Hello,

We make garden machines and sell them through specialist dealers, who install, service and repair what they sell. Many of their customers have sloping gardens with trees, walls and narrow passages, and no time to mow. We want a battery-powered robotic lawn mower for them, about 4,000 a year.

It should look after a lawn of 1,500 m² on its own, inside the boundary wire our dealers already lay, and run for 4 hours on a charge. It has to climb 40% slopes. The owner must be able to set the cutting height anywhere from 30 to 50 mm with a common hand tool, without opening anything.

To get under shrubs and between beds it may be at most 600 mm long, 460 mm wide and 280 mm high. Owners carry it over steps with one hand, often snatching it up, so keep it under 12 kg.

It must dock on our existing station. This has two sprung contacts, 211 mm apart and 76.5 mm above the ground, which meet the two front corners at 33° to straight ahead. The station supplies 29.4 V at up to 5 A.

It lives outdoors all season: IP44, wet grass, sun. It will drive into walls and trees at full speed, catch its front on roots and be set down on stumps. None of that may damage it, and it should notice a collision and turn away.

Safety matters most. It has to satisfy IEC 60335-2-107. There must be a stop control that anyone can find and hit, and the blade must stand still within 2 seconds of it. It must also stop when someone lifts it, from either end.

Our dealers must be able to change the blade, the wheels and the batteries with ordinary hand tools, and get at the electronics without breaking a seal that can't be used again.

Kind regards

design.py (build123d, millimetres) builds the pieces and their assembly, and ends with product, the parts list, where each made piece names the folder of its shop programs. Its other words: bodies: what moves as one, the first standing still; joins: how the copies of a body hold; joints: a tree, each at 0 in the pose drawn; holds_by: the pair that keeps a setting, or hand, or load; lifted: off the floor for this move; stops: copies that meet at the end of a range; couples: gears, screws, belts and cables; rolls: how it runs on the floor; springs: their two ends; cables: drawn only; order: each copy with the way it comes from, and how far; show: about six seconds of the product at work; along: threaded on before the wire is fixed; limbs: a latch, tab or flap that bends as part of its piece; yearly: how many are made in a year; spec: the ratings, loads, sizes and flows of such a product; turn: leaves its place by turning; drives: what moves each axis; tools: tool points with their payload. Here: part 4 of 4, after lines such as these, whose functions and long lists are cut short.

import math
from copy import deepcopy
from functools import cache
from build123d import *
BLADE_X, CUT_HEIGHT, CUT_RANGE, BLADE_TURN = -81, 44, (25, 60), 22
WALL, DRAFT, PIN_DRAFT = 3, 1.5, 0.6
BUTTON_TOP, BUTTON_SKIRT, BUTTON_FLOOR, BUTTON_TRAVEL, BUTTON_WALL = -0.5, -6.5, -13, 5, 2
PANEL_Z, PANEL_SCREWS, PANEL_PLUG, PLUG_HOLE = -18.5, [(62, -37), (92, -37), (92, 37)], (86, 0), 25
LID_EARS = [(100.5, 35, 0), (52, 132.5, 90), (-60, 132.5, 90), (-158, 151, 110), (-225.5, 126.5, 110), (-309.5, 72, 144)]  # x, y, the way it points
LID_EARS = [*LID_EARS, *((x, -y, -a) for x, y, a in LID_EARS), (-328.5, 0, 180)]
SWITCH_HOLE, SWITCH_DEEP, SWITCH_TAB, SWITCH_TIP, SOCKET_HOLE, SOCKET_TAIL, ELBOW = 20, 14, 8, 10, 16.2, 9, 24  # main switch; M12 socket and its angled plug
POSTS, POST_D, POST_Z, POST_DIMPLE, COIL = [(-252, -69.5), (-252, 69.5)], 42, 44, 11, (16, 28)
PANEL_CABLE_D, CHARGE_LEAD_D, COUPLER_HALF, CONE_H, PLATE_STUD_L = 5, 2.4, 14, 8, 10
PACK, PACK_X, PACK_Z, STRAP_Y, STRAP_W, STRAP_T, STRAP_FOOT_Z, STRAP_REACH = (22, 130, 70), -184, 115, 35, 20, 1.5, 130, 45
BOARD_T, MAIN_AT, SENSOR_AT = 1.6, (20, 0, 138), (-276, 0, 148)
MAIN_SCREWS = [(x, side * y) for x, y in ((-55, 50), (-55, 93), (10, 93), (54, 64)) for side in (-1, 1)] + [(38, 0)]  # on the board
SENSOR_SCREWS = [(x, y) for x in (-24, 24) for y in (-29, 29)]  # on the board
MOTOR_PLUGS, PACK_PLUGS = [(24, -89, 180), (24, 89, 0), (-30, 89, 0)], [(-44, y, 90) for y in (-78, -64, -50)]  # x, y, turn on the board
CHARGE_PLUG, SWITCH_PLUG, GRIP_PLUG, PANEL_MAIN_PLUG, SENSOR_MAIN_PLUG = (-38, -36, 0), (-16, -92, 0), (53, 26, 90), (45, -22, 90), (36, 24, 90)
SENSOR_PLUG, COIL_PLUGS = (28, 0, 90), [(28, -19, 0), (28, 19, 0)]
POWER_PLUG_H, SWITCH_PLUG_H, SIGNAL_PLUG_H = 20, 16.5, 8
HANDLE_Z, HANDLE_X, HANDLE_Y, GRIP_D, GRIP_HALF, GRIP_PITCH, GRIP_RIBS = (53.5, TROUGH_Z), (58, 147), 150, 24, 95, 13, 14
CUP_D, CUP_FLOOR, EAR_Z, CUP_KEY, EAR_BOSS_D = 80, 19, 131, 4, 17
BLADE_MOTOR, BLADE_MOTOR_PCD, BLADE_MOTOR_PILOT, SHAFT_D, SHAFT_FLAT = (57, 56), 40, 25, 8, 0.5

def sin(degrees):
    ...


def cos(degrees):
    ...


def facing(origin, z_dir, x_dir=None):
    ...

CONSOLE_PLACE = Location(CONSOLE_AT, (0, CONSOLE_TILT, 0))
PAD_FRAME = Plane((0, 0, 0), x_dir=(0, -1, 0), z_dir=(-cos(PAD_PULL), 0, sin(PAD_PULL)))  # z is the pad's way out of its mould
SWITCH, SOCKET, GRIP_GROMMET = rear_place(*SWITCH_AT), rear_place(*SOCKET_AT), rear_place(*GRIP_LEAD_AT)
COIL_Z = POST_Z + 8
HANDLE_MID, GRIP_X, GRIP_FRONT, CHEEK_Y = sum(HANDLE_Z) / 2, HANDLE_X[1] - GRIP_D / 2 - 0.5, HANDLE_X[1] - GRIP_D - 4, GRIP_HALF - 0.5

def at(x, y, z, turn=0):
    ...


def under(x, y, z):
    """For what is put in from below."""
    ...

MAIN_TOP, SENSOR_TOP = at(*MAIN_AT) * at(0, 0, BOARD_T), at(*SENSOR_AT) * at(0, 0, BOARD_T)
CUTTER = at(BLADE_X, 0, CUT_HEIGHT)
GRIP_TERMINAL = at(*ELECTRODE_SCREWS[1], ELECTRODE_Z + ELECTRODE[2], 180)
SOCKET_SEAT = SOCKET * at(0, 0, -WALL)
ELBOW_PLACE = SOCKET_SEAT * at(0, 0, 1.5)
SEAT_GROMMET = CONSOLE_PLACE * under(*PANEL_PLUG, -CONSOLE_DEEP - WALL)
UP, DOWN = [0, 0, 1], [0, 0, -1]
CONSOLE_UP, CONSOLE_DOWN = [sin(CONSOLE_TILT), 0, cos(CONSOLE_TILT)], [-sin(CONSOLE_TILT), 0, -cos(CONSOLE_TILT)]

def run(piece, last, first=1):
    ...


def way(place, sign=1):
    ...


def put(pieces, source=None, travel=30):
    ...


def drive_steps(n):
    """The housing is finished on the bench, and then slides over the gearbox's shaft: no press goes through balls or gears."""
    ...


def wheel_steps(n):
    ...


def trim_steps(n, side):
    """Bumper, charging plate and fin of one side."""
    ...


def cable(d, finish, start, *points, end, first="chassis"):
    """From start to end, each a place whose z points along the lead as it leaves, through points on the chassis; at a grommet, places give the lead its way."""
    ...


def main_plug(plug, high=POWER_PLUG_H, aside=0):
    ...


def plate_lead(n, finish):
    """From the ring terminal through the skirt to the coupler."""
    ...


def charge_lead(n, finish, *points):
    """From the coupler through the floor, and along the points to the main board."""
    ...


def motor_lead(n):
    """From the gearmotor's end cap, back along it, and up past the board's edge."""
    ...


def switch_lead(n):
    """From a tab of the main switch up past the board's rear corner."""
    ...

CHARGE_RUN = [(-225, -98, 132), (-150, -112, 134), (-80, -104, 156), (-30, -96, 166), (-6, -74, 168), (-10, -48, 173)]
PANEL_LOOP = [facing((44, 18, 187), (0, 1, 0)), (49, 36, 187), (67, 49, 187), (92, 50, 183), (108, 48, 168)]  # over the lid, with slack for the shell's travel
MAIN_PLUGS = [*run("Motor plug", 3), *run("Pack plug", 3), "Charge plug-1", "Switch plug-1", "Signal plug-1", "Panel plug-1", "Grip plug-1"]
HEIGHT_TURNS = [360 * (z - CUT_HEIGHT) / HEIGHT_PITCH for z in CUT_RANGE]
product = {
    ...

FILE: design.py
    # Rails: BATT 25.9 V from three packs in parallel, behind a 10 A fuse (2 A mean, 8 A peak); MAIN behind the main switch (cables 17 and 18); VMOT, for the three bridges, behind the stop relay.
    #   Charge 29.4 V 5 A from the nose plates, through a diode and a switch to BATT. LOGIC 0.2 A from MAIN, through a latch that START sets and the controller lets go, or from the plates, so that the dock wakes a flat mower.
    #   From LOGIC: 12 V 0.1 A for the commutator chips, and 5 V 1 A (TPS5430) for the motors' Hall sensors and the panel; 3.3 V 0.3 A from 5 V for the controller, stop latch, tilt and grip sensors, radio and sensor board.
    # Motors: an MC33035 and six 35 A transistors each. Wheels limited to 3.3 A (10 N m; 1.3 A at 4 N m), cables 1 and 2 (three phases, five Hall wires); blade to 5.6 A (0.35 N m; 3.5 A at 0.22 N m), cable 3.
    # Packs: cables 4 to 6 (plus, minus, thermistor). Nose plates: cables 7 and 8 (plus, left) and 9 and 10 (minus), each pair joined by a coupler under the floor.
    # Lift sensor, two bump sensors and the coil amplifiers: sensor board, cable 11; boundary coils: cables 12 to 15, in pairs. Grip electrode: touch chip on the main board, shielded cable 20.
    # Stop button, keys, display and rain pins: panel board, cable 16 to the socket in the tub's rear wall, and its pigtail 19.
    # Stop: two Hall switches hold their lines low while the button is up, so a broken wire or a lost magnet is a stop too. Each clears a flip-flop that only START sets again.
    #   Either flip-flop, a hand on the grip or the controller drops the relay, which cuts VMOT. The wheels' windings are shorted; the blade runs down through 1.5 ohm (6.6 A at most), is shorted after 0.65 s (6 A, 8 at most), and stands within 2 s.
    # Leads come finished, with their grommets on: couplers and ring terminals pass the holes of 10, the panel's plug that of 25, and none passes the lid.
    "cables": [
        motor_lead(0), motor_lead(1),
        cable(5, "black rubber", CUTTER * at(0, -14, CUP_FLOOR + WALL + BLADE_MOTOR[1]), (-81, -12, 170), (-81, 12, 202), (-76, 48, 202), (-53, 75, 190), (-23, 86, 181), end=main_plug(MOTOR_PLUGS[2]), first="cutter"),
        *(cable(4, "red rubber", facing((PACK_X + (k - 1) * PACK[0], -PACK[1] / 2, 160 + 6 * k), (0, -1, 0)), (-165 + 10 * k, -98 + 8 * k, 160 + 6 * k), (-95, -88 + 10 * k, 170 + 4 * k), (-38, plug[1] - 1, 177), end=main_plug(plug))
          for k, plug in enumerate(PACK_PLUGS)),
        plate_lead(0, "red rubber"), charge_lead(0, "red rubber", (-270, -78, 132), *CHARGE_RUN),
        plate_lead(1, "black rubber"), charge_lead(1, "black rubber", (-274, 30, 134), (-268, -20, 136), (-246, -64, 137), *((x + 1.5, y, z + 3) for x, y, z in CHARGE_RUN)),
        cable(3.5, "grey rubber", SENSOR_TOP * at(*SENSOR_PLUG[:2], SIGNAL_PLUG_H), (-245, 8, 171), (-229, 67, 163), (-185, 100, 152), (-110, 84, 150), (-50, 52, 158), (34, 24, 162), (51, 24, 158), end=main_plug(SENSOR_MAIN_PLUG, SIGNAL_PLUG_H)),
        *(cable(1.4, f"{colour} rubber", at(x + dx, y, COIL_Z + COIL[1]), (x + dx, y, 135), (x + dx + 1, 0.8 * y, 158), (x + dx + 3, 0.42 * y, 163), end=SENSOR_TOP * at(plug[0] + dx, plug[1], SIGNAL_PLUG_H))
          for (x, y), plug in zip(POSTS, COIL_PLUGS) for dx, colour in ((-1, "white"), (1, "black"))),
        cable(PANEL_CABLE_D, "grey rubber", CONSOLE_PLACE * under(*PANEL_PLUG, PANEL_Z - BOARD_T - SIGNAL_PLUG_H), SEAT_GROMMET * at(0, 0, CONE_H), *PANEL_LOOP, end=ELBOW_PLACE * facing((0, ELBOW, ELBOW - 1), (0, 1, 0))),
        switch_lead(0), switch_lead(1),
        cable(4, "grey rubber", SOCKET_SEAT * under(0, 0, -SOCKET_TAIL), (64, 41, 115), (62, 24, 118), (72, 11, 127), (79, 7, 150), (74, -4, 162), (68, -16, 160), end=main_plug(PANEL_MAIN_PLUG, SIGNAL_PLUG_H)),
        cable(CHARGE_LEAD_D, "black rubber", GRIP_TERMINAL * facing((13, 0, 2), (1, 0, 0)), (112, 86, 85), (105, 77, 101), GRIP_GROMMET * under(0, 0, 2), GRIP_GROMMET * under(0, 0, -WALL - 3),
              (65, 71, 106), (56, 40, 125), (68, 15, 130), (75, 4, 143), (75, 9, 156), (74, 20, 157), end=main_plug(GRIP_PLUG, SIGNAL_PLUG_H)),
    ],
    "order": [
        put("Tub-1"), put("Stem bush-1", DOWN), put("Stem bush-2", UP), put(run("Floor grommet", 2), UP), put(run("Boundary coil", 2), UP, 100), put(run("Coil pad", 2), UP, 70),
        put(run("Screw O-ring", 4), UP), put("Guide-1", UP, 50), put("Wiper-1", DOWN), put("Flange ring-1", DOWN), put(run("Ring screw", 4), DOWN),
        {"group": "height screw", "steps": [put("Height screw-1"), put("Height O-ring-1", UP, 100)]}, put("@height screw", DOWN, 100),  # the ring is greased, and passes the thread on a sleeve
        *(put(copy, UP, 70) for copy in run("Stop nut", 2)),
        {"group": "cutter", "steps": [put("Motor cup-1"), put("Height nut-1", UP), put("Blade seal-1", DOWN), put(["Blade motor-1", "Blade rotor-1"], UP, 140), put(run("Sealing washer", 4), DOWN), put(run("Blade motor screw", 4), DOWN),
                                      put("Blade hub-1", DOWN), put("Hub set screw-1", [-sin(BLADE_TURN), cos(BLADE_TURN), 0]), put("Keeper washer-1", DOWN), put("Keeper screw-1", DOWN)]},
        put("@cutter", UP, 170), *(put(copy, UP) for copy in run("Stop nut", 4, 3)),
        *drive_steps(1), *drive_steps(2),
        put(["Main switch-1", "Switch rocker-1"], way(SWITCH)), {"group": "socket", "steps": [put("Panel socket-1"), put("Socket O-ring-1", way(SOCKET))]}, put("@socket", way(SOCKET, -1), 15),
        put("Socket nut-1", way(SOCKET)), put("Grip grommet-1", way(GRIP_GROMMET)),
        {"group": "castor wheel", "steps": [put("Castor hub-1"), put(["Castor bearing inner-1", "Castor bearing outer-1"], [0, 1, 0]), put(["Castor bearing inner-2", "Castor bearing outer-2"], [0, -1, 0]),
                                            put("Castor tyre-1", [0, -1, 0], 40), put("Castor cover-1", [0, -1, 0]), put(run("Castor screw", 4), [0, -1, 0])]},
        {"group": "castor", "steps": [put("Castor arm-1"), put("Castor stem-1", UP), put("Lift magnet-1", UP), put("Castor axle-1", [0, 1, 0]), put("Castor washer-1", [0, -1, 0]), put("Castor axle screw-1", [0, -1, 0]),
                                      put("@castor wheel", [0, 1, 0], 50), put("Axle circlip-1", [0, 1, 0])]},
        put("@castor", DOWN, 70), put("Stem circlip-1", UP), put("Stem cap-1", UP),
        {"group": "main board", "steps": [put("Main board-1"), put(MAIN_PLUGS, UP)]},
        {"group": "sensor board", "steps": [put("Sensor board-1"), put(["Signal plug-2", *run("Coil plug", 2)], UP)]},
        put("@main board", UP, 60), put("@sensor board", UP), put(run("Board screw", len(MAIN_SCREWS) + len(SENSOR_SCREWS)), UP),
        *(put(pack, UP, 80) for pack in run("Battery pack", 3)),
        *({"group": f"strap {n}", "steps": [put(f"Battery strap-{n}"), put(f"Battery pad-{n}", DOWN, 70)]} for n in (1, 2)), put("@strap 1", UP, 70), put("@strap 2", UP, 70), put(run("Strap screw", 4), UP, 70),
        put("Lid seal-1", UP), {"group": "lid", "steps": [put("Lid-1"), put("Vent-1", UP)]}, put("@lid", UP, 80), put(run("Lid screw", len(LID_EARS)), UP),
        put("Handle-1", DOWN), put(run("Handle screw", 4), DOWN, 50), put("Grip electrode-1", UP, 15), put("Grip terminal-1", UP, 15), put(run("Electrode screw", 2), UP),
        {"group": "panel board", "steps": [put("Panel board-1"), put("Display-1", CONSOLE_UP), put("Panel plug-2", CONSOLE_DOWN)]},
        {"group": "stop button", "steps": [put("Stop button-1"), put(run("Button magnet", 2), CONSOLE_DOWN)]},
        {"group": "console", "steps": [put("Console-1"), put("Window-1", CONSOLE_UP), put("Button spring-1", CONSOLE_UP), put("@stop button", CONSOLE_UP, 50), put("Button washer-1", CONSOLE_DOWN),
                                       put("Button screw-1", CONSOLE_DOWN), put("Keypad-1", CONSOLE_DOWN), put("@panel board", CONSOLE_DOWN), put(run("Panel screw", 3), CONSOLE_DOWN),
                                       put(run("Rain pin", 2), CONSOLE_UP), put(run("Rain pin nut", 2), CONSOLE_DOWN)]},
        {"group": "shell", "steps": [
            put("Shell-1"), put(run("Shell insert", 4), DOWN), put(run("Bump magnet", 2), DOWN), *(put([f"Buffer {part}-{n}" for part in ("top", "rubber", "base")], DOWN) for n in range(1, 5)),
            put("Nose pad-1", way(PAD_FRAME.location)), put("Badge-1", UP), *trim_steps(1, "Left"), *trim_steps(2, "Right"),
            put("Console gasket-1", CONSOLE_UP), put("@console", CONSOLE_UP, 50), put(run("Console screw", 4), CONSOLE_DOWN), put("Seat grommet-1", CONSOLE_DOWN)]},
        *wheel_steps(1), *wheel_steps(2),
        put("@shell", UP, 220), put(run("Buffer washer", 4), DOWN), put(run("Buffer screw", 4), DOWN), put(run("Lead coupler", 2), DOWN),
        {"put": ["Cable plug-1", "Cable plug ring-1"], "path": [way(SOCKET, 12), [0, 0, -12], [60, 0, 0]]},  # in under the tail
        put("Blade-1", DOWN), put(run("Blade washer", 4), DOWN), put(run("Blade screw", 4), DOWN),
    ],
    "show": [
        {"move": {"height screw": HEIGHT_TURNS[0]}, "seconds": 1},
        {"move": {"blade": 720, "castor.turn": 180, "roll": 120}, "seconds": 1.2},
        {"move": {"blade": 2880, "roll": 700}, "seconds": 2.4, "steady": True},
        {"move": {"blade": 3240, "stop": BUTTON_TRAVEL}, "seconds": 0.5},
        {"move": {"stop": 0, "height screw": HEIGHT_TURNS[1]}, "seconds": 1.2},
    ],
    "spec": {"size": [540, 415, 252], "grams": 10100, "volts": 25.9, "watts": 49, "ip": 44, "run_hours": 4,
             "loads": [{"on": "Handle-1", "newtons": 300, "way": [1, 0, 0], "at": [HANDLE_X[1] - GRIP_D / 2, 0, HANDLE_MID]},  # carried, with a jerk
                       {"on": "Nose pad-1", "newtons": 300, "way": [1, 0, 0]},  # into a wall at full speed
                       {"on": "Castor tyre-1", "newtons": 200, "way": [1, 0, 0]},  # against a root
                       {"on": "Blade hub-1", "newtons": 200, "way": UP},  # set down on a stump
                       *({"joint": f"{side} wheel", "newton_metres": 10} for side in ("left", "right"))]},
}
